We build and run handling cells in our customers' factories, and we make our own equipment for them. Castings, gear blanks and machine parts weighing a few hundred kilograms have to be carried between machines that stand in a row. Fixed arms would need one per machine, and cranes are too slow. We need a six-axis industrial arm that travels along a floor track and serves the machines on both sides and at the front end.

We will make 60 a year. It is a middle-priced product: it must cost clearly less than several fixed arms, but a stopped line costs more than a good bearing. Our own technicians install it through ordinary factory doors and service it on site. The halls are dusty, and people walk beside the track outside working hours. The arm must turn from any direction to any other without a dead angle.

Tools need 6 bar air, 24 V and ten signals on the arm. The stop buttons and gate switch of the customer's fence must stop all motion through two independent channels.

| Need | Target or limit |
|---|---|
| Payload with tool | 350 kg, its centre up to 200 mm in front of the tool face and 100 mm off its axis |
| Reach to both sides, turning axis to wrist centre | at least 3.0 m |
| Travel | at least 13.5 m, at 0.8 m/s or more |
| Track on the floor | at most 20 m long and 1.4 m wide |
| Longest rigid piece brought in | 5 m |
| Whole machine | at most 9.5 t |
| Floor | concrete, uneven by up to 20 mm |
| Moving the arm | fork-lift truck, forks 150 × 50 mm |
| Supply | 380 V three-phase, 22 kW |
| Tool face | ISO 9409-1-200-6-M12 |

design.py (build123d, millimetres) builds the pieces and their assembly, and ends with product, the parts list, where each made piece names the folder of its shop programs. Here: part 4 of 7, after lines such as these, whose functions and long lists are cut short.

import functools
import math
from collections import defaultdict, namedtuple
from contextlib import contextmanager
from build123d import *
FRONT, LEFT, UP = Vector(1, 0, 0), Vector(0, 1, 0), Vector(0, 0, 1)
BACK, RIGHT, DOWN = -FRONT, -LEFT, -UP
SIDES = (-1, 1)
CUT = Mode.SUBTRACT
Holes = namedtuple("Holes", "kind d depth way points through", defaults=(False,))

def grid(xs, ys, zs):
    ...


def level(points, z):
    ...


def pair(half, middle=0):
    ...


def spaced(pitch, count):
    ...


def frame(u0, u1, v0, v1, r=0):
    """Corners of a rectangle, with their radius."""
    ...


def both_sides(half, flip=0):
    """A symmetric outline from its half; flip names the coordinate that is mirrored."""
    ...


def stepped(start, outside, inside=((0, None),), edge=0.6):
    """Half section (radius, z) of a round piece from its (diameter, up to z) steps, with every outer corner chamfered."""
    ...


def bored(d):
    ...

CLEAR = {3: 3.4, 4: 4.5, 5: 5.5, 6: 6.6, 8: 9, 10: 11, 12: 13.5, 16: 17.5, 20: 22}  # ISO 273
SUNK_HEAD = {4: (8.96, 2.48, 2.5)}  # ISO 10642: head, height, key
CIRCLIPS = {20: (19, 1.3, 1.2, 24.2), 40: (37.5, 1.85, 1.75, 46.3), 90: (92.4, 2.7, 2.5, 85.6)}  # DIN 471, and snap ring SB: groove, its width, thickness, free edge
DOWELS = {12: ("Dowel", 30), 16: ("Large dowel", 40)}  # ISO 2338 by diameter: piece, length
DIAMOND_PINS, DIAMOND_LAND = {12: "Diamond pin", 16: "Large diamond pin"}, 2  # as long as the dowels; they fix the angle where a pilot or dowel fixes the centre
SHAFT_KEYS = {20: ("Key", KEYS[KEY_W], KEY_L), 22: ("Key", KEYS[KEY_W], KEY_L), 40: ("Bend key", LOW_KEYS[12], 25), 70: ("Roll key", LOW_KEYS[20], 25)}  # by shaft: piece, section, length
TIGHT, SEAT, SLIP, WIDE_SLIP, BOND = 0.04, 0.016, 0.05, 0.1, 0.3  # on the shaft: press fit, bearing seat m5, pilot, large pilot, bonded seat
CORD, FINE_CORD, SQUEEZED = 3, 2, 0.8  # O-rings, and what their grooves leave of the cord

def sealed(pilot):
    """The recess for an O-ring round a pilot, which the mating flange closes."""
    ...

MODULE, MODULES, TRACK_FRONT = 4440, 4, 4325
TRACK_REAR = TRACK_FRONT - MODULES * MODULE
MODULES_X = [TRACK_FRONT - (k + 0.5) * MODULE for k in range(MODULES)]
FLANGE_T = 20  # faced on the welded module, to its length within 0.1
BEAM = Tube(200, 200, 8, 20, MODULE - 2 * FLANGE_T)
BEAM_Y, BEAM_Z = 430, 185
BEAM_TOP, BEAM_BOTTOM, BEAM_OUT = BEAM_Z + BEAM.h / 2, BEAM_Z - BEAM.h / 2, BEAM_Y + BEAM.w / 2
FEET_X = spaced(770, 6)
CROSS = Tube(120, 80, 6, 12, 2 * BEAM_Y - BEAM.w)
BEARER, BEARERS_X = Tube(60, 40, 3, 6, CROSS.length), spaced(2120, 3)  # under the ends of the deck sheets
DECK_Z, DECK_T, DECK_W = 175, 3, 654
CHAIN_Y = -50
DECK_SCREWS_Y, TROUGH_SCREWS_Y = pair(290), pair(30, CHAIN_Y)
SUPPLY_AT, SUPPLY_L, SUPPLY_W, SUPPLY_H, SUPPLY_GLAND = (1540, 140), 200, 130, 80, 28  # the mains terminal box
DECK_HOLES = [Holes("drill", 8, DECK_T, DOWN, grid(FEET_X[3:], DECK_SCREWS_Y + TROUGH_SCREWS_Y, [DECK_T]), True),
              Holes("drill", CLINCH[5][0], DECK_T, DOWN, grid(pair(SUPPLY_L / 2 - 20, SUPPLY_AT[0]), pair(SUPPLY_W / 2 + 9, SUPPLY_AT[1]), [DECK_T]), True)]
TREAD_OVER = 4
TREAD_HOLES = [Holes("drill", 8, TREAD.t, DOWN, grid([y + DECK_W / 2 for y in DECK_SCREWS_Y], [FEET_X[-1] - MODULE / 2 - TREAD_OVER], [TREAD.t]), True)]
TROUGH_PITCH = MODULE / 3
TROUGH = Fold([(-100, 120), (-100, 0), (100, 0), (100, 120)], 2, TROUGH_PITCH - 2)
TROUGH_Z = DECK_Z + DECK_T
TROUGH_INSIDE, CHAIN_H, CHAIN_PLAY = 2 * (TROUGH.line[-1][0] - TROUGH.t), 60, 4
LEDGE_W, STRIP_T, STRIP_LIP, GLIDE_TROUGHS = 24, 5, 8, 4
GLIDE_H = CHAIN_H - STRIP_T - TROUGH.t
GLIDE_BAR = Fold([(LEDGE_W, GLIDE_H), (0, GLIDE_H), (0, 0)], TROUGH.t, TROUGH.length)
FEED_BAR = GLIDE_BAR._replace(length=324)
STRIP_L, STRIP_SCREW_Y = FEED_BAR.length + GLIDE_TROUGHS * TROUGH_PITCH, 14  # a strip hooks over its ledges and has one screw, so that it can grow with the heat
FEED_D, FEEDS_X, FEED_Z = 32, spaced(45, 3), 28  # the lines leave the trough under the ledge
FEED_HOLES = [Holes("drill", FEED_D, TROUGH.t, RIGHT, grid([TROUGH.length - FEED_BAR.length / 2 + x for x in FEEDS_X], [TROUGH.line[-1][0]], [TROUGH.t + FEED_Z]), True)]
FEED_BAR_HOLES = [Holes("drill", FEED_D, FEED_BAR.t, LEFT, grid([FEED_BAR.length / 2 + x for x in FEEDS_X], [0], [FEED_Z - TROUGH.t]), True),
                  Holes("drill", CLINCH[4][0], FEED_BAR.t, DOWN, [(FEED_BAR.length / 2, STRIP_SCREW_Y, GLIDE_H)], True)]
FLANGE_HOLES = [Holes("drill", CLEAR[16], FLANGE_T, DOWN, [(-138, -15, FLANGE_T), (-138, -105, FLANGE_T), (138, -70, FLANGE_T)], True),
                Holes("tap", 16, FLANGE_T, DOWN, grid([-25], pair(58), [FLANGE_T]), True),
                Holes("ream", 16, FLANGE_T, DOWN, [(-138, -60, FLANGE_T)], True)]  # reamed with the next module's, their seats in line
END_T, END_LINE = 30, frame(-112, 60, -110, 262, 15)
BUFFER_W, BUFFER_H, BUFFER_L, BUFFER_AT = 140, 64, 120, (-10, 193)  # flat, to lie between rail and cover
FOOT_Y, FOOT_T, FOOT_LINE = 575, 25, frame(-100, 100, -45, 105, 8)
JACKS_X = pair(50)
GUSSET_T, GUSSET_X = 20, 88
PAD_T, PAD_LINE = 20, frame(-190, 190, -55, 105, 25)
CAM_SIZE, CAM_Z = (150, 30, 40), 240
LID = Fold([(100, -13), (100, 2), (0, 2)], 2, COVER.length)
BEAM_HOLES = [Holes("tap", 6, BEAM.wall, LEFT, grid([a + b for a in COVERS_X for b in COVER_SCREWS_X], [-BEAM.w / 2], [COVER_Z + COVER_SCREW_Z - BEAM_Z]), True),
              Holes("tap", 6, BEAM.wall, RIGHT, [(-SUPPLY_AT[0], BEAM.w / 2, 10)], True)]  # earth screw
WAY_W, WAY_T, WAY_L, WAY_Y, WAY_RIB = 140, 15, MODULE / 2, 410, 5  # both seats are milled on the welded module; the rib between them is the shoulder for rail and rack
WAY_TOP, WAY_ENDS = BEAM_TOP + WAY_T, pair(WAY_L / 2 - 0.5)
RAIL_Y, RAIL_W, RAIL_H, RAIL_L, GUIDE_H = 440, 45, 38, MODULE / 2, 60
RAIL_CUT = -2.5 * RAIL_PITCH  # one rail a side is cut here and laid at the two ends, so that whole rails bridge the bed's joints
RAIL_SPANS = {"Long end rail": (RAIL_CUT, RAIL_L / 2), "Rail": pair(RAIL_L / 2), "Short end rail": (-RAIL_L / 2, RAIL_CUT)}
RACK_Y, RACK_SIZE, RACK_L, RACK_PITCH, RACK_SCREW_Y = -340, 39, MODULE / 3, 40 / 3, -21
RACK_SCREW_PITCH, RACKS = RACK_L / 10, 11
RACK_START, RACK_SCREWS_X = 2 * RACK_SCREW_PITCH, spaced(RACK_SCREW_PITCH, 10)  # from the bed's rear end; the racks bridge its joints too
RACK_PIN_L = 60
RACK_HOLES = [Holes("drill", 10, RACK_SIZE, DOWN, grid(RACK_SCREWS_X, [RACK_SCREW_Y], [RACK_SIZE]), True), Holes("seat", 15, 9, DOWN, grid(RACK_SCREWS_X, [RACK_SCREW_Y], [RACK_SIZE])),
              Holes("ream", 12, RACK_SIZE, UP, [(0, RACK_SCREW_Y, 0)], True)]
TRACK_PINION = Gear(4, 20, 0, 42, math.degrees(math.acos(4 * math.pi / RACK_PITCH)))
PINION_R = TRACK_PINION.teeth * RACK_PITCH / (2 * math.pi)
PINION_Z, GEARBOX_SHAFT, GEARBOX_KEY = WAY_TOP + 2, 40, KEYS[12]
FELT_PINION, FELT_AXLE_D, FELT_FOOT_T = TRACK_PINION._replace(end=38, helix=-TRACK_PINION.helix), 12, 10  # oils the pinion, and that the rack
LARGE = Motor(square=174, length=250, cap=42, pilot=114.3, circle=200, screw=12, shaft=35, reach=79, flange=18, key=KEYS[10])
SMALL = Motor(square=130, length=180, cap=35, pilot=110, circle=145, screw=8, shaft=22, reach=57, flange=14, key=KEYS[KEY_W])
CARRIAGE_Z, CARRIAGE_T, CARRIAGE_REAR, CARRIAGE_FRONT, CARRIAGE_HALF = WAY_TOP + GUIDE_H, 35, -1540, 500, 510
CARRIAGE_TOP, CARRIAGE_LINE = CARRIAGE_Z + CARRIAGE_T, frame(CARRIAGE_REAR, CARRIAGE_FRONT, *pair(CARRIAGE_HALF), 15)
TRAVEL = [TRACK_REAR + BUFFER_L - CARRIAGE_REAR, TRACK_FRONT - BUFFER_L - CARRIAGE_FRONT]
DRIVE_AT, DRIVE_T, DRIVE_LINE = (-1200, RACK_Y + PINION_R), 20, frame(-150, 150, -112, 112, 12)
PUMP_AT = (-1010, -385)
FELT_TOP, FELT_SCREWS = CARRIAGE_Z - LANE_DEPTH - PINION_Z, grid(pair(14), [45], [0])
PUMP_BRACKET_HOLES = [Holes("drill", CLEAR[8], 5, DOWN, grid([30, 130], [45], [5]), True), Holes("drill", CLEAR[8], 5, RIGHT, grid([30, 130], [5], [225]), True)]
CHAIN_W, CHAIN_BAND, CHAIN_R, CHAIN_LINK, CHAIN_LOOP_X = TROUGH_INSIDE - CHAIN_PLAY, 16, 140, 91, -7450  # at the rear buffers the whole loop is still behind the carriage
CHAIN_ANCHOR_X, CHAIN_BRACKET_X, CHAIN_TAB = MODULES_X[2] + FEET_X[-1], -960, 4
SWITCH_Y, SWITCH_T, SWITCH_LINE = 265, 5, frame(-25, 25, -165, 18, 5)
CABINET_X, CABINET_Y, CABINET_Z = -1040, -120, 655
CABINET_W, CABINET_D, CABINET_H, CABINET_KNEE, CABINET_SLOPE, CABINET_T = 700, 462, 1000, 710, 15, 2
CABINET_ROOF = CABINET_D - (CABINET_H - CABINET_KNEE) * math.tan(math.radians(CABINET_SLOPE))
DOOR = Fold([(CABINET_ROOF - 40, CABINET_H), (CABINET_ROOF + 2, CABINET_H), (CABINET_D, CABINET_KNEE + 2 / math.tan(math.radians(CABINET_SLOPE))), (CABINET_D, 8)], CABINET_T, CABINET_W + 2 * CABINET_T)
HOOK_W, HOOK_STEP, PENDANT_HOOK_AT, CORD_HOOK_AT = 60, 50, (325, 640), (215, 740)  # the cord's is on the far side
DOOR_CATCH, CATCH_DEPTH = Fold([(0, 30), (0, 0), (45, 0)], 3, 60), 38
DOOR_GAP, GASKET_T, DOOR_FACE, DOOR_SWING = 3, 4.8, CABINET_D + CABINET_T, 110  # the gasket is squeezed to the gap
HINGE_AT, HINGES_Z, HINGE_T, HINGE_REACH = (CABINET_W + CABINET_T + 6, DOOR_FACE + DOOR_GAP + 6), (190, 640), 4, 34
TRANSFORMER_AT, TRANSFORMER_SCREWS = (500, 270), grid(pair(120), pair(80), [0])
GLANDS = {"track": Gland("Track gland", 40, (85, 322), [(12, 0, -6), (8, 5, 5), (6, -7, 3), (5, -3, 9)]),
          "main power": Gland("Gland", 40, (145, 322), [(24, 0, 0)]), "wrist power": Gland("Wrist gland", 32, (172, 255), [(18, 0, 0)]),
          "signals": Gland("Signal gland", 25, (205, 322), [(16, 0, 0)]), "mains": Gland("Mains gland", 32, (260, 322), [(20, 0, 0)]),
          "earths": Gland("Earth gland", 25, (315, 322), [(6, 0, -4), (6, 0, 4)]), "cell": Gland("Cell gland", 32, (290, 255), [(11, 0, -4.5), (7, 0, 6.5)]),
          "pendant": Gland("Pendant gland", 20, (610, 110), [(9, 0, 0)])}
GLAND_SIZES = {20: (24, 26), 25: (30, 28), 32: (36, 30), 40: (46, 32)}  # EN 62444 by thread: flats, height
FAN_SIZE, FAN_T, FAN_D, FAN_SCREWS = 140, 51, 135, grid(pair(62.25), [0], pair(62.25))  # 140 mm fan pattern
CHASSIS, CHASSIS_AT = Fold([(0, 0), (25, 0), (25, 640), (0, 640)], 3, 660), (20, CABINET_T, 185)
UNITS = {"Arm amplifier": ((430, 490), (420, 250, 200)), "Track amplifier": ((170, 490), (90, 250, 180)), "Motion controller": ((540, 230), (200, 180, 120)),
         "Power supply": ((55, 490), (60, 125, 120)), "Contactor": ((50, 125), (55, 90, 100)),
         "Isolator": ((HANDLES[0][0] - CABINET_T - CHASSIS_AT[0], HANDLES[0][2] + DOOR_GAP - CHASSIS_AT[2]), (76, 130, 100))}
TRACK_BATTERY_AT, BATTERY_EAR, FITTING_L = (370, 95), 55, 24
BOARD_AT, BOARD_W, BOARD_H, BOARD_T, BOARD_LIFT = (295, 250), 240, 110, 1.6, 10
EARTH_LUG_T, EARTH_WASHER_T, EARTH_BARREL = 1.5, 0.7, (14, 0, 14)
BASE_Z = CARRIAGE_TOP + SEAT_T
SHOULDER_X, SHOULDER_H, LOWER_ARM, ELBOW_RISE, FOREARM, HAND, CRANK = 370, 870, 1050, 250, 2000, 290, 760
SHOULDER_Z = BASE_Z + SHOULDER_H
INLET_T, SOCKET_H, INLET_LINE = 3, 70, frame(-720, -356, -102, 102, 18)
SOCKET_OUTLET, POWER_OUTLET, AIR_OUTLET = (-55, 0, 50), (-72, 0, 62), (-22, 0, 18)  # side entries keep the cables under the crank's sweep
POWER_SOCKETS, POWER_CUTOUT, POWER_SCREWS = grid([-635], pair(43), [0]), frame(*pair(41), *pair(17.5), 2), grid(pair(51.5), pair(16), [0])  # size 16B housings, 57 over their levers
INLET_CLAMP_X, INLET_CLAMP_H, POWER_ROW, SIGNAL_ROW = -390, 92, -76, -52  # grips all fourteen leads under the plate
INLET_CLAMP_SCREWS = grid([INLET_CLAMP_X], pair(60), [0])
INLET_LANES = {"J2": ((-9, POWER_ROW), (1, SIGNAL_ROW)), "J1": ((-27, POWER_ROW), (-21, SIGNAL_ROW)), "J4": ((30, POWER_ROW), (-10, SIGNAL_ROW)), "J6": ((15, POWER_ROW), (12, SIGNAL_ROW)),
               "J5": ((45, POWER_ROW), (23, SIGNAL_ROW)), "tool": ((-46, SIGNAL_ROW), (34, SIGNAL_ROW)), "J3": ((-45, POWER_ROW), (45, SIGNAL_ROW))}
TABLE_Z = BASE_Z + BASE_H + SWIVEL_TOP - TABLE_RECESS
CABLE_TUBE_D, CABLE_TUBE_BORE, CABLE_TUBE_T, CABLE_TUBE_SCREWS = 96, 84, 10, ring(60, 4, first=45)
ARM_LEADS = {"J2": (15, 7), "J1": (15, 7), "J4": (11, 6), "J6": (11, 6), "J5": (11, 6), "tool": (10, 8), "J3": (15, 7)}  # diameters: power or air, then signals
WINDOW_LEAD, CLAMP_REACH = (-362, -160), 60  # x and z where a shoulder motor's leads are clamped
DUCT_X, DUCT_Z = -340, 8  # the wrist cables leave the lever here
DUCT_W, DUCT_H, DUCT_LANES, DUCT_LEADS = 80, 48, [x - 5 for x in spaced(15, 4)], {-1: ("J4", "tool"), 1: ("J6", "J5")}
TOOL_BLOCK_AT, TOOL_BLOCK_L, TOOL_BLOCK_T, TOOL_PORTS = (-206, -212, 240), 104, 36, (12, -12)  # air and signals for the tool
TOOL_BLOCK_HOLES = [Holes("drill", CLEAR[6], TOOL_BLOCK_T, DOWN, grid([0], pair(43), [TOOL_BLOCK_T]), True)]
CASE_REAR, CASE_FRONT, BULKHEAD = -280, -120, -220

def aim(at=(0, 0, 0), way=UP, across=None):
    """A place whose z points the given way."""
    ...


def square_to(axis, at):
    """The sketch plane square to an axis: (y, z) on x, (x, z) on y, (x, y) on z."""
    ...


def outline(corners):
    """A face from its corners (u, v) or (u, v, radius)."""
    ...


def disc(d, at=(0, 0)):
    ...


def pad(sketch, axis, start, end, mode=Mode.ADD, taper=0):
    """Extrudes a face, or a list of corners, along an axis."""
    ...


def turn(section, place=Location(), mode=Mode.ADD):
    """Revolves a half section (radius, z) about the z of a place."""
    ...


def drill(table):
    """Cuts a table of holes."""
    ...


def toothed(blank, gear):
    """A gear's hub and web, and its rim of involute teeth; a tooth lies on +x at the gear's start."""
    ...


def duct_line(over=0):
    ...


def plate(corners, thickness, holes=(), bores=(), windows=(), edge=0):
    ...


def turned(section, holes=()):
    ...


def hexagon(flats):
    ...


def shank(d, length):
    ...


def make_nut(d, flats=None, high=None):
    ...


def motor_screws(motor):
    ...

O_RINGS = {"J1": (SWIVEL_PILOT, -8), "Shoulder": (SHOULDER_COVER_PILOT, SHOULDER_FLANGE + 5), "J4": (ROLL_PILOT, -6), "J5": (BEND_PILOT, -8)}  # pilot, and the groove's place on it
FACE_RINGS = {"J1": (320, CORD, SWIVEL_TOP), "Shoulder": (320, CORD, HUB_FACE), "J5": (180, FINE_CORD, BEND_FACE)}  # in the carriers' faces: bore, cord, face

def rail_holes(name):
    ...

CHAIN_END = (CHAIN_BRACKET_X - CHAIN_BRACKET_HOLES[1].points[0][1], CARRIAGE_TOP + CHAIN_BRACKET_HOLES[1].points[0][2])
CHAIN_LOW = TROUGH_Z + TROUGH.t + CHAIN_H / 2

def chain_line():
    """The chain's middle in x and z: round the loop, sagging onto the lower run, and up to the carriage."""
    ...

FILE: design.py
def chain_pins():
    """Where the links are pinned, as shares of the line, from the loop's foot to the carriage."""
    links = round(chain_line().length / CHAIN_LINK)
    return [k / links for k in range(links + 1) if chain_line().position_at(k / links).Y > CHAIN_LOW + CHAIN_H - 1]


def make_glide_strip(side):
    """About its screw, on top of the ledge; the trough's wall is on this side."""
    back, edge, under = STRIP_SCREW_Y - 2, STRIP_SCREW_Y - LEDGE_W, -TROUGH.t - 0.3
    start, end = -FEED_BAR.length / 2, STRIP_L - FEED_BAR.length / 2
    section = [(back, 0), (back, STRIP_T), (edge - 3, STRIP_T), (edge - 3, under - 2), (edge + STRIP_LIP, under - 2), (edge + STRIP_LIP, under), (edge - 0.3, under), (edge - 0.3, 0)]
    head, high, _ = SUNK_HEAD[4]
    with BuildPart() as strip:
        pad([(side * y, z) for y, z in section], "x", start, end)
        for x, run in ((start, 30), (end, -30)):  # ramps
            pad([(x, 1), (x + run, STRIP_T), (x, STRIP_T)], "y", *pair(LEDGE_W), CUT)
        turn([(0, 0), (2, 0), (2, STRIP_T - 1 - high), (head / 2, STRIP_T - 1), (head / 2, STRIP_T), (0, STRIP_T)], mode=CUT)
        drill([Holes("drill", CLEAR[4], 2 * STRIP_T, DOWN, [(0, 0, STRIP_T)], True)])
        pad(frame(*pair(8), *pair(8)), "z", under - 2, 0, CUT)  # the lip is notched for the nut
    return strip.part


def make_chain_anchor():
    return plate(frame(-60, 16, *pair(CHAIN_W / 2 - 4)), CHAIN_TAB, [Holes("drill", CLEAR[6], CHAIN_TAB, UP, grid([0], pair(30), [0]), True)])


def make_cable_chain():
    """The chain rolls at half the carriage's speed."""
    pins = [chain_line().position_at(share) for share in chain_pins()]
    rim, bars = {-1: [], 1: []}, []
    for a, b in zip(pins, pins[1:]):
        along = (b - a).normalized()
        for s in SIDES:
            out = UP.cross(along) * s
            rim[s] += [a + along + out * (CHAIN_H / 2 - 14), a + along * 14 + out * (CHAIN_H / 2 - 0.1), b - along * 22 + out * (CHAIN_H / 2 - 0.1)]
            bars.append([(a + b) / 2 + along * u + out * (CHAIN_H / 2 - v) for u, v, _ in frame(-17, 9, 4.5, 9)])
    band = [(p.X, p.Y) for p in rim[1] + [pins[-1]] + rim[-1][::-1]]
    with BuildPart() as chain:
        with Locations((CHAIN_END[0], 0, CHAIN_END[1])):
            add(make_chain_anchor())
        add([Solid.extrude(square_to("y", start) * Face(Wire.make_polygon(corners)), LEFT * width)
             for corners, start, width in [(band, -CHAIN_W / 2, CHAIN_BAND), (band, CHAIN_W / 2 - CHAIN_BAND, CHAIN_BAND), *[(bar, 8 - CHAIN_W / 2, CHAIN_W - 16) for bar in bars[:-2]]]])
    return chain.part


FELT_HOLES = [Holes("tap", 6, FELT_FOOT_T, DOWN, level(FELT_SCREWS, FELT_TOP), True)]


def make_felt_axle():
    with BuildPart() as axle:
        turn(stepped(-18, [(14, -3), (40, -0.2), (FELT_AXLE_D - WIDE_SLIP, FELT_PINION.end + 0.2), (40, FELT_TOP - 1)]))
        pad(frame(*pair(24), -24, 56, 6), "z", FELT_TOP - FELT_FOOT_T, FELT_TOP)
        drill(FELT_HOLES)
    return axle.part


def make_felt_pinion():
    with BuildPart() as wheel:
        toothed(stepped(0, [(2 * PINION_R, FELT_PINION.end)], bored(FELT_AXLE_D), 0), FELT_PINION)
    return wheel.part


def make_buffer():
    with BuildPart() as buffer:
        pad(frame(*pair(BUFFER_W / 2), *pair(BUFFER_H / 2), 8), "z", 0, BUFFER_L)
        turn(shank(12, END_T + 15) + [(0, 0)])
    return buffer.part


def make_arm_bumper():
    return turned(shank(10, 16) + [(25, 0), (22, 48, 12), (0, 48)])


def make_cover_hinge():
    with BuildPart() as hinge:
        turn([(0, -31), (6, -31, 2), (6, -1), (4, -1), (4, 1), (6, 1), (6, 31, 2), (0, 31)], aim((0, -6, 1), FRONT))
        pad(frame(-6, 14, LID.t, LID.t + 2), "x", -29, -2)
        pad(frame(-2, 0, -18, 0), "x", 2, 29)
    return hinge.part


PUMP_HOLES = [PUMP_BRACKET_HOLES[1]._replace(kind="tap", d=8, depth=14, points=grid([30, 130], [0], [225]), through=False)]


def make_pump_head():
    with BuildPart() as pump:
        pad(frame(-5, 165, -155, 0, 12), "z", 208, 242)
        pad(frame(12, 148, -138, -14, 24), "z", 242, 318, taper=6)
        fillet(pump.edges().group_by(Axis.Z)[-1], 12)
        pad(disc(40, (80, 278)), "y", -120, -150)  # pressure gauge
        drill(PUMP_HOLES)
    return pump.part


def make_pump_tank():
    with BuildPart() as tank:
        pad(frame(2, 158, -150, -6, 20), "z", 208, 75, taper=2)
        pad(frame(6, 154, -146, -10, 16), "z", 208, 79, CUT, taper=2)
    return tank.part


SENSOR_HOLES = [Holes("tap", 5, 10, UP, grid(pair(12), [0], [0]))]


def make_limit_sensor():
    return plate(frame(*pair(28), *pair(20), 4), 40, SENSOR_HOLES)


# ---- Bought electrics

def unit_screws(w, h):
    return Holes("drill", CLEAR[5], 3, DOWN, grid(pair(w / 2 - 20) if w > 150 else [0], pair(h / 2 + 9), [3]), True)


def make_unit(w, h, depth):
    """A boxed unit on two mounting lugs, with vents and a terminal strip."""
    with BuildPart() as unit:
        pad(frame(*pair(w / 2), *pair(h / 2 + 17), 3), "z", 0, 3)
        pad(frame(*pair(w / 2), *pair(h / 2), 3), "z", 3, depth)
        pad(frame(*pair(w / 2 - 8), -h / 2, 22 - h / 2), "z", depth, depth + 12)
        for y in spaced(12, 3):
            pad(frame(*pair(w / 2 - 10), *pair(2, h / 2 - 24 + y)), "z", depth - 3, depth, CUT)
        drill([unit_screws(w, h)])
    return unit.part


def make_supply_box():
    with BuildPart() as box:
        pad(frame(*pair(SUPPLY_L / 2), *pair(SUPPLY_W / 2 + 17), 3), "z", 0, 3)
        pad(frame(*pair(SUPPLY_L / 2), *pair(SUPPLY_W / 2), 3), "z", 3, SUPPLY_H)
        pad(disc(54, (0, SUPPLY_H / 2)), "x", *pair(SUPPLY_L / 2 + SUPPLY_GLAND))  # glands for the site's cables and the chain's
        drill([unit_screws(SUPPLY_L, SUPPLY_W)])
    return box.part


def make_clinch_stud(d, length):
    return turned([(0, 0), (d / 2, 0), (d / 2, length - 0.6), (d / 2 - 0.6, length), (0, length)])


def make_toothed_washer():
    return turned(frame(3.2, 5.5, 0, EARTH_WASHER_T))


def make_earth_lug():
    with BuildPart() as lug:
        pad(frame(-6, 19, -6, 6, 5), "z", 0, EARTH_LUG_T)
        pad(disc(7, EARTH_BARREL[:2]), "z", 0, EARTH_BARREL[2])
        pad(disc(6.4), "z", 0, EARTH_LUG_T, CUT)
    return lug.part


def make_grommet():
    wall = TROUGH.t + FEED_BAR.t
    return turned(stepped(-3, [(FEED_D + 3, 0), (FEED_D, wall), (FEED_D + 6, wall + 3)], bored(FEED_D - 8)))


def make_cable_insert():
    """Lines the tube's mouth. The leads, torsion cable for 360 degrees a metre, twist over the metre between the inlet's clamp and the turret's."""
    return turned(stepped(-20, [(CABLE_TUBE_BORE + 1, 0), (92, 3)], bored(CABLE_TUBE_BORE - 8), 1))


CLAMP_T, CLAMP_LANES, CLAMP_STUD, BUNDLE_D = 20, (0, -15), 70, 36
LEAD_CLAMP_HOLES = [Holes("drill", d, CLAMP_T, DOWN, [(x, 0, CLAMP_T)], True) for d, x in [(CLEAR[8], CLAMP_REACH), *zip(ARM_LEADS["J2"], CLAMP_LANES)]]


def make_lead_clamp():
    return plate(frame(-26, CLAMP_REACH + 14, *pair(15), 8), CLAMP_T, LEAD_CLAMP_HOLES)


def make_harness_clamp():
    with BuildPart() as clamp:
        turn(shank(10, CLAMP_STUD) + [(0, 0)])
        pad(disc(BUNDLE_D + 10), "x", *pair(CLAMP_T / 2))
        pad(disc(BUNDLE_D), "x", *pair(CLAMP_T / 2), CUT)
    return clamp.part


INLET_CLAMP_HOLES = [Holes("drill", CLEAR[6], -POWER_ROW, DOWN, INLET_CLAMP_SCREWS, True), Holes("tap", 6, INLET_CLAMP_H + POWER_ROW, DOWN, level(INLET_CLAMP_SCREWS, POWER_ROW), True),
                     *[Holes("drill", d, CLAMP_T, FRONT, [(INLET_CLAMP_X - CLAMP_T / 2, *lane)], True) for axis, sizes in ARM_LEADS.items() for d, lane in zip(sizes, INLET_LANES[axis])]]


def make_inlet_clamp():
    """Three bars that part along the rows of leads, drawn together by the screws; drawn as one"""
    with BuildPart() as clamp:
        pad(frame(*pair(69), -INLET_CLAMP_H, 0), "x", *pair(CLAMP_T / 2, INLET_CLAMP_X))
        drill(INLET_CLAMP_HOLES)
    return clamp.part


DUCT_LIPS, DUCT_LIP_T, DUCT_GRIP = (24, 60), 3, 15


def make_duct_grommet(side):
    """Lines the lever's duct, with a lip on each side of the wall; its outer end grips four leads."""
    inner, outer = DUCT_LIPS[0], DUCT_LIPS[1] + DUCT_LIP_T
    sizes = [d for axis in DUCT_LEADS[side] for d in ARM_LEADS[axis]]
    with BuildPart() as grommet:
        pad(duct_line(0.5), "y", side * inner, side * outer)
        for y in DUCT_LIPS:
            pad(duct_line(2), "y", side * y, side * (y + DUCT_LIP_T))
        pad(duct_line(-4), "y", side * inner, side * (outer - DUCT_GRIP), CUT)
        drill([Holes("drill", d, DUCT_GRIP, RIGHT * side, [(DUCT_X + x, side * outer, DUCT_Z)], True) for d, x in zip(sizes, DUCT_LANES)])
    return grommet.part


def make_transformer():
    with BuildPart() as transformer:
        pad(frame(*pair(135), *pair(95), 5), "z", 0, 4)
        pad(frame(*pair(130), *pair(35)), "z", 4, 230)
        for x in spaced(88, 3):
            pad(frame(*pair(41, x), *pair(62), 20), "z", 45, 190)
        drill([Holes("drill", CLEAR[8], 4, UP, TRANSFORMER_SCREWS, True)])
    return transformer.part


FAN_HOLES = [Holes("tap", 5, 12, LEFT, FAN_SCREWS)]


def make_fan():
    with BuildPart() as fan:
        pad(frame(*pair(FAN_SIZE / 2), *pair(FAN_SIZE / 2), 6), "y", 0, FAN_T)
        for r in range(23, 65, 9):  # finger guard
            turn(frame(r, r + 7, 0, FAN_T), aim(way=LEFT), CUT)
        for spoke in (frame(*pair(FAN_D / 2), *pair(2)), frame(*pair(2), *pair(FAN_D / 2))):
            pad(spoke, "y", 0, FAN_T)
        drill(FAN_HOLES)
    return fan.part


def make_stop_button():
    return turned(shank(22, 45) + [(22, 0), (22, 3), (13, 3), (13, 18), (20, 18), (20, 30, 8), (0, 30)])


def make_panel_button():
    return turned(shank(22, 45) + [(15, 0), (15, 9, 2), (11, 9), (11, 13, 3), (0, 13)])


def make_mode_key():
    with BuildPart() as switch:
        add(make_panel_button())
        pad(frame(*pair(9), 10, 34, 4), "x", *pair(1.2))
    return switch.part


SPINDLE_D = 12


def make_isolator():
    """Its square spindle ends in the fork of the door's handle, which lets go of it only when it is off."""
    with BuildPart() as isolator:
        add(make_unit(*UNITS["Isolator"][1]))
        pad(frame(*pair(SPINDLE_D / 2), *pair(SPINDLE_D / 2)), "z", 3, DOOR_FACE + DOOR_GAP - CHASSIS_AT[1] - CHASSIS.line[1][0] - FITTING_L / 2)
        chamfer(isolator.edges().group_by(Axis.Z)[-1], 2.5)
    return isolator.part


def grip():
    pad(frame(*pair(9), *pair(38), 8), "z", 16, 42, taper=4)


def make_door_fitting(handle):
    with BuildPart() as fitting:
        turn(shank(40, FITTING_L) + [(0, 0)])
        pad(frame(*pair(48), *pair(48), 8), "z", 0, 16, taper=5)
        if handle:
            pad(frame(*pair(20), *pair(SPINDLE_D / 2 + 0.4)), "z", -FITTING_L, -10, CUT)
            grip()
        else:
            pad(disc(SPINDLE_D), "z", -FITTING_L, 16, CUT)
    return fitting.part


TONGUE_T, TONGUE_SQUARE = 4, frame(*pair(4), *pair(4))
LOCK_HOLES = [Holes("tap", 6, 14, UP, [(0, 0, 0.5 - CATCH_DEPTH - TONGUE_T)])]

def make_lock_handle():
    with BuildPart() as handle:
        turn(stepped(-CATCH_DEPTH, [(20, -FITTING_L - 0.1), (SPINDLE_D - WIDE_SLIP, 18)], edge=0))
        pad(TONGUE_SQUARE, "z", LOCK_HOLES[0].points[0][2], -CATCH_DEPTH)
        grip()
        drill(LOCK_HOLES)
    return handle.part


def make_lock_tongue():
    with BuildPart() as tongue:
        pad(frame(-75, 12, *pair(12), 8), "z", -CATCH_DEPTH - TONGUE_T, -CATCH_DEPTH)
        pad(TONGUE_SQUARE, "z", -CATCH_DEPTH - TONGUE_T, -CATCH_DEPTH, CUT)
        for s in SIDES:
            pad([(s * 3, -CATCH_DEPTH), (s * 13, -CATCH_DEPTH), (s * 13, -CATCH_DEPTH - 3.2)], "x", -75, -30, CUT)  # ramps that draw the door in
    return tongue.part


def make_door_hinge(moving):
    """A corner hinge about its pin: one leaf lies on the door, the other on the cabinet's side."""
    reach = HINGE_REACH + 6 * (not moving)
    with BuildPart() as leaf:
        pad(frame(-reach - 9, 0, -6, HINGE_T - 6) if moving else frame(-6, HINGE_T - 6, -reach - 9, 0), "z", *pair(25))
        for start, end in [(-25, -12), (12, 25)] if moving else [pair(12.1)]:
            pad(disc(18), "z", start, end, CUT)
        turn(stepped(-12, [(12, 12)], bored(6.1)) if moving else stepped(-25, [(12, -12.1), (6, 12.1), (12, 25)]))
        if moving:
            pad(disc(6.1), "z", *pair(12), CUT)
        else:
            for s in SIDES:  # stops
                pad(Rot(0, 0, -DOOR_SWING) * outline(frame(-16, 0, HINGE_T - 6, 4)), "z", s * 12.1, s * 25)
        drill([Holes("drill", CLEAR[5], HINGE_T, LEFT if moving else FRONT, [(-reach, -6, z) if moving else (-6, -reach, z) for z in pair(15)], True)])
    return leaf.part


def make_door_gasket():
    edge = [(y - GASKET_T, z - GASKET_T) for y, z in [(DOOR.line[0][0] + GASKET_T, CABINET_H), (CABINET_ROOF, CABINET_H), (CABINET_D, CABINET_KNEE), (CABINET_D, DOOR.line[-1][1] + 4)]]
    with BuildPart() as gasket:
        pad([(*p, r) for p, r in zip(DOOR.line, (0, CABINET_T, CABINET_T, 0))] + edge[::-1], "x", 0, DOOR.length)
        pad(frame(CABINET_ROOF - 20, DOOR_FACE, 28, CABINET_H + 1), "x", 12, DOOR.length - 12, CUT)
    return gasket.part


def make_gland(entry):
    """Drawn tightened, with its insert closed on each cable."""
    _, thread, _, cables = GLANDS[entry]
    flats, high = GLAND_SIZES[thread]
    with BuildPart() as gland:
        turn(stepped(-16, [(thread, 0), (flats - 2, high)]))
        pad(hexagon(flats), "z", 0, 9)
        drill([Holes("drill", d, high + 16, DOWN, [(x, y, high)], True) for d, x, y in cables])
    return gland.part


def make_gland_nut(thread):
    return make_nut(thread, GLAND_SIZES[thread][0], 7)


def make_socket():
    with BuildPart() as socket:
        turn(stepped(-20, [(40, 0), (54, 5), (44, 14), (52, 30), (40, SOCKET_H)]))
        pad(disc(34, SOCKET_OUTLET[1:]), "x", 0, SOCKET_OUTLET[0])
    return socket.part


POWER_FLANGE, POWER_SOCKET_H, OVER_LEVERS = 4, 29, 57
LEVER_LINE = [(16, 10, 5), (30, 10, 5), (65, 22, 2), (65, 32, 2), (34, 44, 5), (16, 44, 5)]


def make_power_socket():
    with BuildPart() as socket:
        pad(frame(*pair(57), *pair(21.5), 4), "z", 0, POWER_FLANGE)
        pad(frame(*pair(46.5), *pair(21.5), 5), "z", 0, POWER_SOCKET_H)
        pad(frame(*pair(39), *pair(17), 2), "z", -20, POWER_SOCKET_H + 14)
        for end in SIDES:
            pad(disc(8, (end * 23, 17)), "y", *pair(OVER_LEVERS / 2))
            pad(disc(6, (end * 61, 27)), "y", *pair(24))
            for s in SIDES:
                pad([(end * x, z, r) for x, z, r in LEVER_LINE], "y", s * 22, s * 26)
        drill([Holes("drill", CLEAR[4], POWER_FLANGE, UP, POWER_SCREWS, True)])
    return socket.part


def make_power_plug():
    with BuildPart() as hood:
        pad(frame(*pair(46.5), *pair(21.5), 5), "z", POWER_SOCKET_H, POWER_SOCKET_H + 60)
        fillet(hood.edges().group_by(Axis.Z)[-1], 4)
        pad(disc(38, POWER_OUTLET[1:]), "x", -44, POWER_OUTLET[0])
        pad(frame(*pair(39), *pair(17), 2), "z", POWER_SOCKET_H, POWER_SOCKET_H + 14, CUT)
    return hood.part


def make_air_inlet():
    with BuildPart() as elbow:
        turn(shank(22, 20) + [(9, 0), (9, 27, 4), (0, 27)])
        pad(hexagon(27), "z", 0, 6)
        pad(disc(16, AIR_OUTLET[1:]), "x", 0, AIR_OUTLET[0])
        pad(disc(7), "z", -20, AIR_OUTLET[2] + 4, CUT)
        pad(disc(6.5, AIR_OUTLET[1:]), "x", 0, AIR_OUTLET[0], CUT)
    return elbow.part


def make_tool_block():
    with BuildPart() as block:
        pad(frame(*pair(30), *pair(TOOL_BLOCK_L / 2), 6), "z", 0, TOOL_BLOCK_T)
        turn(stepped(TOOL_BLOCK_T - 2, [(32, TOOL_BLOCK_T + 5), (26, TOOL_BLOCK_T + 22)]), Pos(0, 19, 0))
        turn(stepped(TOOL_BLOCK_T - 2, [(19, TOOL_BLOCK_T + 8), (23, TOOL_BLOCK_T + 26)]), Pos(TOOL_PORTS[0], -20, 0))
        drill([*TOOL_BLOCK_HOLES, Holes("drill", 7, TOOL_BLOCK_T / 2 + 30, DOWN, [(TOOL_PORTS[0], -20, TOOL_BLOCK_T + 26)]),
               Holes("drill", 6.5, TOOL_BLOCK_L / 2 - 20, LEFT, [(TOOL_PORTS[0], -TOOL_BLOCK_L / 2, TOOL_BLOCK_T / 2)], True)])
    return block.part


def make_battery_box():
    with BuildPart() as box:
        pad(frame(*pair(14), *pair(64), 6), "z", 0, 3)
        pad(frame(*pair(30), *pair(44), 6), "z", 0, 42)
        drill([Holes("drill", CLEAR[5], 3, UP, grid([0], pair(BATTERY_EAR), [0]), True)])
    return box.part


STRAP_Z = 32  # the hand strap on its back rests on the hook's step


def make_pendant():
    with BuildPart() as pendant:
        pad(both_sides([(66, -75, 20), (70, 60, 20), (92, 90, 20), (92, 235, 25)]), "y", 0, 55, taper=4)
        pad(frame(*pair(66), 105, 210, 4), "y", 52, 55, CUT)  # screen
        pad(frame(*pair(50), -55, 70, 4), "y", 53, 55, CUT)
        pad(frame(*pair(HOOK_W / 2 + 8), -14, 0), "z", STRAP_Z, STRAP_Z + 45)
        pad([(0, STRAP_Z), (0, STRAP_Z + 45), (-2.6, STRAP_Z + 45), (-2.6, STRAP_Z + 4), (-5, STRAP_Z)], "x", *pair(HOOK_W / 2 + 0.3), CUT)
    return pendant.part


def make_pendant_stop():
    with BuildPart() as button:
        turn([(0, 0), (7, 0), (7, 6), (12, 6), (12, 15, 4), (0, 15)], aim((-72, 55, 219), LEFT))
    return button.part


def make_pendant_keys():
    with BuildPart() as keys:
        pad(frame(*pair(50), -55, 70, 4), "y", 53, 55)
        with Locations(*grid(spaced(19, 5), [55.5], [7 + z for z in spaced(20, 6)])):
            Box(14, 2, 14)
    return keys.part


def make_board_pillar():
    with BuildPart() as pillar:
        turn(shank(3, 6) + [(0, 0)])
        pad(hexagon(5.5), "z", 0, BOARD_LIFT)
        pad(disc(3), "z", 3, BOARD_LIFT, CUT)
    return pillar.part


# ---- Where every copy stands, what it moves with, and the order of assembly

PLACES, BODIES, JOINS, STEPS = defaultdict(list), defaultdict(list), [], [[]]
SHOULDER = Pos(SHOULDER_X, 0, SHOULDER_Z)
ELBOW = SHOULDER * Pos(0, 0, LOWER_ARM)
BARREL = ELBOW * Pos(0, 0, ELBOW_RISE)
WRIST = BARREL * Pos(FOREARM, 0, 0)
BASE, TABLE, CARRIAGE = Pos(0, 0, BASE_Z), Pos(0, 0, TABLE_Z), Pos(0, 0, CARRIAGE_Z)
CABINET = Pos(CABINET_X, CABINET_Y, CABINET_Z) * Rot(0, 0, 90)
MOTOR_PLATE = ELBOW * aim((CASE_REAR, 0, 0), BACK, RIGHT)
MOTORS, EARTHS = {}, {}


def at(place, *point):
    return (place * Pos(*point)).position if point else place.position


def heading(place, way=UP):
    return at(place, *way) - at(place)


def copies(name, body, *places):
    first = len(PLACES[name])
    PLACES[name] += places
    names = [f"{name}-{first + k + 1}" for k in range(len(places))]
    BODIES[body] += names
    return names


def nearest(name, point):
    """The copy of a piece whose origin lies nearest to a point."""
    gaps = [(at(place) - Vector(point)).length for place in PLACES[name]]
    return f"{name}-{gaps.index(min(gaps)) + 1}"


def step(names, *moves):
    """One step of the assembly; the moves lead from the place outward."""
    way = {"path": [list(m) for m in moves]} if len(moves) > 1 else {"from": list(moves[0].normalized()), "travel": moves[0].length} if moves else {}
    STEPS[-1].append({"put": names, **way})


def put(name, body, place, *moves, **joins):
    """Places one copy; a keyword names a join and what it is made with."""
    [copy] = copies(name, body, place)
    step([copy], *moves)
    for kind, others in joins.items():
        JOINS.extend([copy, other, kind] for other in ([others] if isinstance(others, str) else others))
    return copy


def put_all(name, body, places, *moves):
    step(names := copies(name, body, *places), *moves)
    return names


@contextmanager
def group(name, *moves):
    """What is built aside first and then brought in as one."""
    STEPS.append([])
    yield
    steps = STEPS.pop()
    STEPS[-1].append({"group": name, "steps": steps})
    step([f"@{name}"], *moves)


def mouths(places, holes, lift=0):
    """The places of the screws in a set of holes; in a counterbore the head bears on its floor."""
    sink = holes.depth if holes.kind == "seat" else -lift
    return [place * aim(Vector(p) + holes.way * sink, -holes.way) for place in (places if isinstance(places, list) else [places]) for p in holes.points]


def screws(name, body, places, holes=None, lift=0):
    spots = mouths(places, holes, lift) if holes else places
    size = [int(n) for n in name.rpartition(" M")[2].split("x")]
    return put_all(name, body, spots, heading(spots[0]) * (sum(size) if len(size) > 1 else 4 * size[0]))


def flange_screws(name, body, place, holes):
    """Screws round a neck of the forearm, which are brought in from the side."""
    for mouth in mouths(place, holes):
        put(name, body, aim(at(mouth) + FRONT * holes.depth, FRONT), FRONT * 50, Vector(0, *list(at(mouth) - at(BARREL))[1:]))


def clinch(d, body, sheet, place, *table):
    """Nuts pressed into the far side of a sheet's holes."""
    for holes in table:
        nuts = screws(f"Clinch nut M{d}", body, [place * aim(Vector(p) + holes.way * holes.depth, holes.way) for p in holes.points])
        JOINS.extend([nut, sheet, "press"] for nut in nuts)


def earth(body, metal, place, holes, *leads):
    """One lug and one toothed washer at each hole, on bare metal: under a screw in a thread, else under a nut on a pressed-in stud."""
    for name, mouth in zip(leads, mouths(place, holes)):
        out, top = heading(mouth) * 30, mouth * Pos(0, 0, EARTH_LUG_T + EARTH_WASHER_T)
        if holes.kind == "drill":
            put("Clinch stud M6x12", body, mouth * Pos(0, 0, -holes.depth), -out, press=metal)
        put("Earth lug", body, mouth, out)
        put("Toothed washer", body, mouth * Pos(0, 0, EARTH_LUG_T), out)
        screws("Nut M6" if holes.kind == "drill" else "Button screw M6x12", body, [top])
        EARTHS[name] = mouth * Pos(EARTH_BARREL)


def dowels(body, holder, place, holes, centre=None, travel=60):
    """Pins pressed into a piece's reamed holes for half their length. Where a pilot or a round pin is the joint's centre, a pin beside it is a diamond pin, relieved toward it."""
    name, length = DOWELS[holes.d]
    for point, mouth in zip(holes.points, mouths(place, holes, -length / 2)):
        if centre in (None, point):
            put(name, body, mouth, heading(mouth) * travel, press=holder)
        else:
            toward = heading(place, Vector(centre) - Vector(point))
            put(DIAMOND_PINS[holes.d], body, aim(at(mouth), heading(mouth), toward), heading(mouth) * travel, press=holder)


def nipples(body, place, *table):
    for holes in table:
        spots = mouths(place, holes, 1)
        put_all("Grease nipple", body, spots, heading(spots[0]) * 20)


def o_ring(inside, cord, body, place, way):
    put(f"O-ring {inside}x{cord}", body, place, way)


def pilot_ring(pilot, body, mouth, travel=100):
    """The O-ring in the recess round a pilot; the mouth's z points out of the bore."""
    rim, depth = sealed(pilot)
    o_ring(rim - 2 * FINE_CORD, FINE_CORD, body, mouth * Pos(0, 0, -depth / 2), heading(mouth) * travel)


def circlip(d, body, place, groove, *moves):
    put(f"Circlip {d}", body, place * Pos(0, 0, (CIRCLIPS[d][1] - CIRCLIPS[d][2]) / 2), *moves, snap=groove)


def bearing(name, place, inner_body, outer_body, way, seat, shaft=None, fit="press"):
    inner, outer = copies(f"{name} inner", inner_body, place) + copies(f"{name} outer", outer_body, place)
    step([inner, outer], way)
    if seat:
        JOINS.append([outer, seat, fit])  # the can, roll and neck bearings are a push fit, kept by a circlip, a retainer and a sleeve
    if shaft:
        JOINS.append([inner, shaft, "press"])
    return inner


def pivot_bearing(name, place, inner_body, outer_body, way, seat):
    """A taper roller bearing, packed with grease, and its sealing ring."""
    bearing(f"{name} bearing", place, inner_body, outer_body, way, seat)
    put(f"{name} sealing ring", inner_body, place, way)


def key(body, place, d, z, shaft, *onward):
    name, size, _ = SHAFT_KEYS[d]
    put(name, body, place * Pos(d / 2 - size.shaft, 0, z), heading(place, FRONT) * (size.shaft + 1.5), *onward, press=shaft)  # tapped into an N9 seat


def reducer(name, place, case, carrier, sun, way=None):
    names = copies(f"{name} case", case, place) + copies(f"{name} carrier", carrier, place) + copies(f"{name} input", sun, place) + copies(f"{name} seal", case, place)
    step(names, *([way] if way else []))
    if name in O_RINGS:
        pilot, z = O_RINGS[name]
        o_ring(pilot - 5, CORD, case, place * Pos(0, 0, z), heading(place) * math.copysign(100, z))
    if name in FACE_RINGS:
        inside, cord, z = FACE_RINGS[name]
        o_ring(inside, cord, carrier, place * Pos(0, 0, z - math.copysign(SQUEEZED * cord / 2, z)), heading(place) * math.copysign(100, z))
    return names


def servo(axis, size, body, place, pinion=None, screw=None):
    """A motor comes in as one, with its keyed pinion on, or slides into a keyed hub; four screws hold it."""
    motor, rotor = SMALL if size == "Wrist" else LARGE, f"{axis} rotor"
    keyed = place * Rot(0, 0, 180 * (motor is SMALL))
    parts = [copies(f"{size} {part}", *((rotor, keyed) if part == "rotor" else (body, place)))[0] for part in ("stator", "rotor", "brake", "encoder")]
    MOTORS[axis] = (place, motor, body, parts)
    if size != "Track":
        pilot_ring(motor.pilot, body, place)
    if pinion:
        with group(f"{axis} motor", heading(place) * 450):
            step(parts)
            name, blank, holes = pinion
            put(name, rotor, seat := keyed * Pos(0, 0, -6 - max(z for _, z in blank)), heading(place) * -100)
            screws("Set screw M6x10", rotor, seat, holes[0])
    else:
        step(parts, heading(place) * 450)
    screws(screw or ("Screw M8x30" if motor is SMALL else "Screw M12x35"), body, place, motor_screws(motor))


def lay_bed():
    turned_to = {s: Rot(0, 0, 90 + 90 * s) for s in SIDES}  # each side's outer face is its own -y
    feet = {(x0, s): [Pos(x0 + x, s * FOOT_Y, 0) * turned_to[s] for x in FEET_X] for x0 in MODULES_X for s in SIDES}
    every_foot = [p for row in feet.values() for p in row]
    put_all("Floor pad", "track", every_foot)
    for x0 in MODULES_X:
        with group(f"bed module at {x0:.0f}", UP * 500):
            beams = {-1: put("Beam", "track", Pos(x0, -BEAM_Y, BEAM_Z))}
            members = put_all("Cross member", "track", [Pos(x0 + x, 0, DECK_Z - CROSS.h / 2) * Rot(0, 0, 90) for x in FEET_X], LEFT * 100)
            bearers = put_all("Deck bearer", "track", [Pos(x0 + x, 0, DECK_Z - BEARER.h / 2) * Rot(0, 0, 90) for x in BEARERS_X], LEFT * 100)
            beams[1] = put("Beam", "track", Pos(x0, BEAM_Y, BEAM_Z) * turned_to[1], LEFT * 100)
            for s, beam in beams.items():  # MIG fillet welds
                JOINS.extend([member, beam, "weld"] for member in members + bearers)
                for end in SIDES:
                    put("Module flange", "track", beam_end(x0 + end * (MODULE - FLANGE_T) / 2, s, FLANGE_T), FRONT * end * 100, weld=beam)
                for x in pair(WAY_L / 2):
                    put("Way bar", "track", Pos(x0 + x, s * WAY_Y, BEAM_TOP) * turned_to[s], UP * 100, weld=beam)
                plates = put_all("Foot", "track", [p * Pos(0, 0, BEAM_BOTTOM - FOOT_T) for p in feet[x0, s]], DOWN * 50)
                gussets = put_all("Gusset", "track", [p * aim((x - GUSSET_T / 2, 0, BEAM_BOTTOM), FRONT) for p in feet[x0, s] for x in pair(GUSSET_X)], LEFT * s * 150)
                JOINS.extend([piece, beam, "weld"] for piece in plates + gussets)
                JOINS.extend([gusset, plates[k // 2], "weld"] for k, gusset in enumerate(gussets))
            jacks = [p * Pos(x, 0, 0) * Rot(0, 0, 30) for s in SIDES for p in feet[x0, s] for x in JACKS_X]
            screws("Nut M20", "track", [p * Pos(0, 0, BEAM_BOTTOM) for p in jacks])
            screws("Bolt M20x120", "track", [p * Pos(0, 0, PAD_T + 120) for p in jacks])
    screws("Stud M20x140", "track", [p * Pos(0, 0, 140) for p in every_foot])
    screws("Nut M20", "track", [p * Pos(0, 0, BEAM_BOTTOM) * Rot(0, 0, 30) for p in every_foot])
    for x, s in ((x0 + MODULE / 2, s) for x0 in MODULES_X[1:] for s in SIDES):
        pin = at(beam_end(x, s, 0), *FLANGE_HOLES[2].points[0][:2], 0)
        put("Large dowel", "track", aim(pin + BACK * FLANGE_T, FRONT), FRONT * 60, press=nearest("Module flange", pin))
    for u, v, _ in FLANGE_HOLES[0].points:
        holes, room = [at(beam_end(x0 + MODULE / 2, s, 0), u, v, 0) for x0 in MODULES_X[1:] for s in SIDES], 180 if u > 0 else 76
        put_all("Bolt M16x60", "track", [aim(p + FRONT * FLANGE_T, FRONT) for p in holes], FRONT * room)
        put_all("Nut M16", "track", [aim(p + BACK * FLANGE_T, BACK) for p in holes], BACK * room)


def beam_end(x, side, thickness):
    """The place of a plate across a beam, its middle at x; its own -x points outward."""
    return aim((x + side * thickness / 2, side * BEAM_Y, BEAM_Z), BACK * side, RIGHT * side)


def fit_track():
    for side in (Pos(TRACK_REAR, 0, WAY_TOP), Pos(TRACK_FRONT, 0, WAY_TOP) * Rot(0, 0, 180)):  # each rail is pushed against its shoulder
        for k, name in enumerate(["Long end rail", *["Rail"] * (2 * MODULES - 1), "Short end rail"]):
            put(name, "track", side * Pos(k * RAIL_L - RAIL_CUT, -RAIL_Y, 0), UP * 100)
    for name in RAIL_SPANS:
        screws("Screw M12x35", "track", PLACES[name], rail_holes(name)[1])
    racks = {}
    for k in range(RACKS):  # each is slid along its shoulder until a gauge rack meshes across the joint, and screwed down
        place = Pos(TRACK_REAR + RACK_START + (k + 0.5) * RACK_L, RACK_Y, WAY_TOP)
        racks[put("Rack", "track", place, UP * 100)] = place
        screws("Screw M8x40", "track", place, RACK_HOLES[1])
    for rack, place in racks.items():  # only then are rack and bed reamed together and pinned
        put("Rack pin", "track", place * Pos(0, RACK_SCREW_Y, RACK_SIZE - RACK_PIN_L), UP * 100, press=[rack, nearest("Way bar", at(place))])
    decks = [Pos(x0, 0, DECK_Z) * half for half in (Location(), Pos(0, 0, DECK_T) * Rot(0, 180, 0)) for x0 in MODULES_X]
    with group("supply deck", UP * 300):
        clinch(5, "track", put("Deck", "track", place := decks.pop(2)), place, DECK_HOLES[1])
    put_all("Deck", "track", decks, UP * 300)
    tread = Pos(TRACK_FRONT + TREAD_OVER, DECK_W / 2, TROUGH_Z) * Rot(0, 0, -90)
    put("Tread plate", "track", tread, FRONT * 400)
    members_x = sorted(x0 + x for x0 in MODULES_X for x in FEET_X)
    screws("Button screw M6x16", "track", tread, TREAD_HOLES[0])
    screws("Button screw M6x12", "track", [Pos(p) for p in grid(members_x[:-1], DECK_SCREWS_Y, [TROUGH_Z])])
    troughs = [Pos(x0 + x, CHAIN_Y, TROUGH_Z) * Rot(0, 0, 180 * (x < 0)) * Pos(-TROUGH.length / 2, 0, 0) for x0 in MODULES_X for x in spaced(-TROUGH_PITCH, 3)]
    first = 2 + GLIDE_TROUGHS
    feed = troughs[first]
    for k, place in enumerate(troughs[2:first + 1]):
        name, bar, sheet = ("Feed trough", "Feed glide bar", FEED_BAR) if place is feed else ("Trough", "Glide bar", GLIDE_BAR)
        with group(f"trough {k}", UP * 300):  # spot-welded
            trough = put(name, "track", place)
            for s in SIDES:
                wall = place * Pos(TROUGH.length - sheet.length / 2, s * TROUGH_INSIDE / 2, 2 * TROUGH.t) * Rot(0, 0, 90 + 90 * s) * Pos(-sheet.length / 2, 0, 0)
                if place is feed:
                    with group(f"feed ledge {s}", UP * 150):
                        clinch(4, "track", put(bar, "track", wall, weld=trough), wall, FEED_BAR_HOLES[1])
                else:
                    put(bar, "track", wall, UP * 150, weld=trough)
    for s, name in zip(SIDES, ("Near glide strip", "Far glide strip")):
        screw = feed * Pos(TROUGH.length - FEED_BAR.length / 2, s * (TROUGH_INSIDE / 2 - STRIP_SCREW_Y), 2 * TROUGH.t + GLIDE_H)
        put(name, "track", screw, RIGHT * s * 15, UP * 150)
        screws("Sunk screw M4x10", "track", [screw * Pos(0, 0, STRIP_T - 1)])
    for mouth in mouths(feed, FEED_HOLES[0]):
        put("Grommet", "track", mouth * Rot(180, 0, 0), RIGHT * 40, snap="Feed trough-1")
    put_all("Trough", "track", troughs[first + 1:], UP * 300)
    put("Trough end", "track", troughs[1], UP * 300)
    screws("Button screw M6x12", "track", [Pos(p) for p in grid([x for x in members_x[:-2] if x != CHAIN_ANCHOR_X], TROUGH_SCREWS_Y, [TROUGH_Z + TROUGH.t])])
    for x, beam in ((TRACK_FRONT - 150, 2), (TRAVEL[0] + CARRIAGE_FRONT + 40, 2 * MODULES)):
        put("Limit flag", "track", Pos(x, BEAM_Y - (BEAM.w + CAM_SIZE[1]) / 2, CAM_Z), UP * 150, weld=f"Beam-{beam}")
    put("Supply box", "track", SUPPLY, UP * 300)
    screws("Button screw M5x10", "track", SUPPLY, unit_screws(SUPPLY_L, SUPPLY_W))
    earth("track", "Beam-6", PLACES["Beam"][5], BEAM_HOLES[-1], "bed")


SUPPLY = Pos(MODULES_X[2] + SUPPLY_AT[0], SUPPLY_AT[1], TROUGH_Z)
PINION_TURN = -90 + math.degrees(((TRACK_REAR + RACK_START + (PINION_Z - WAY_TOP) * math.tan(math.radians(TRACK_PINION.helix)) - DRIVE_AT[0]) % RACK_PITCH) / PINION_R)
PUMP = Pos(*PUMP_AT, CARRIAGE_TOP)
SENSOR = aim((CARRIAGE_FRONT, SWITCH_Y, CARRIAGE_Z + CARRIAGE_T / 2), FRONT)
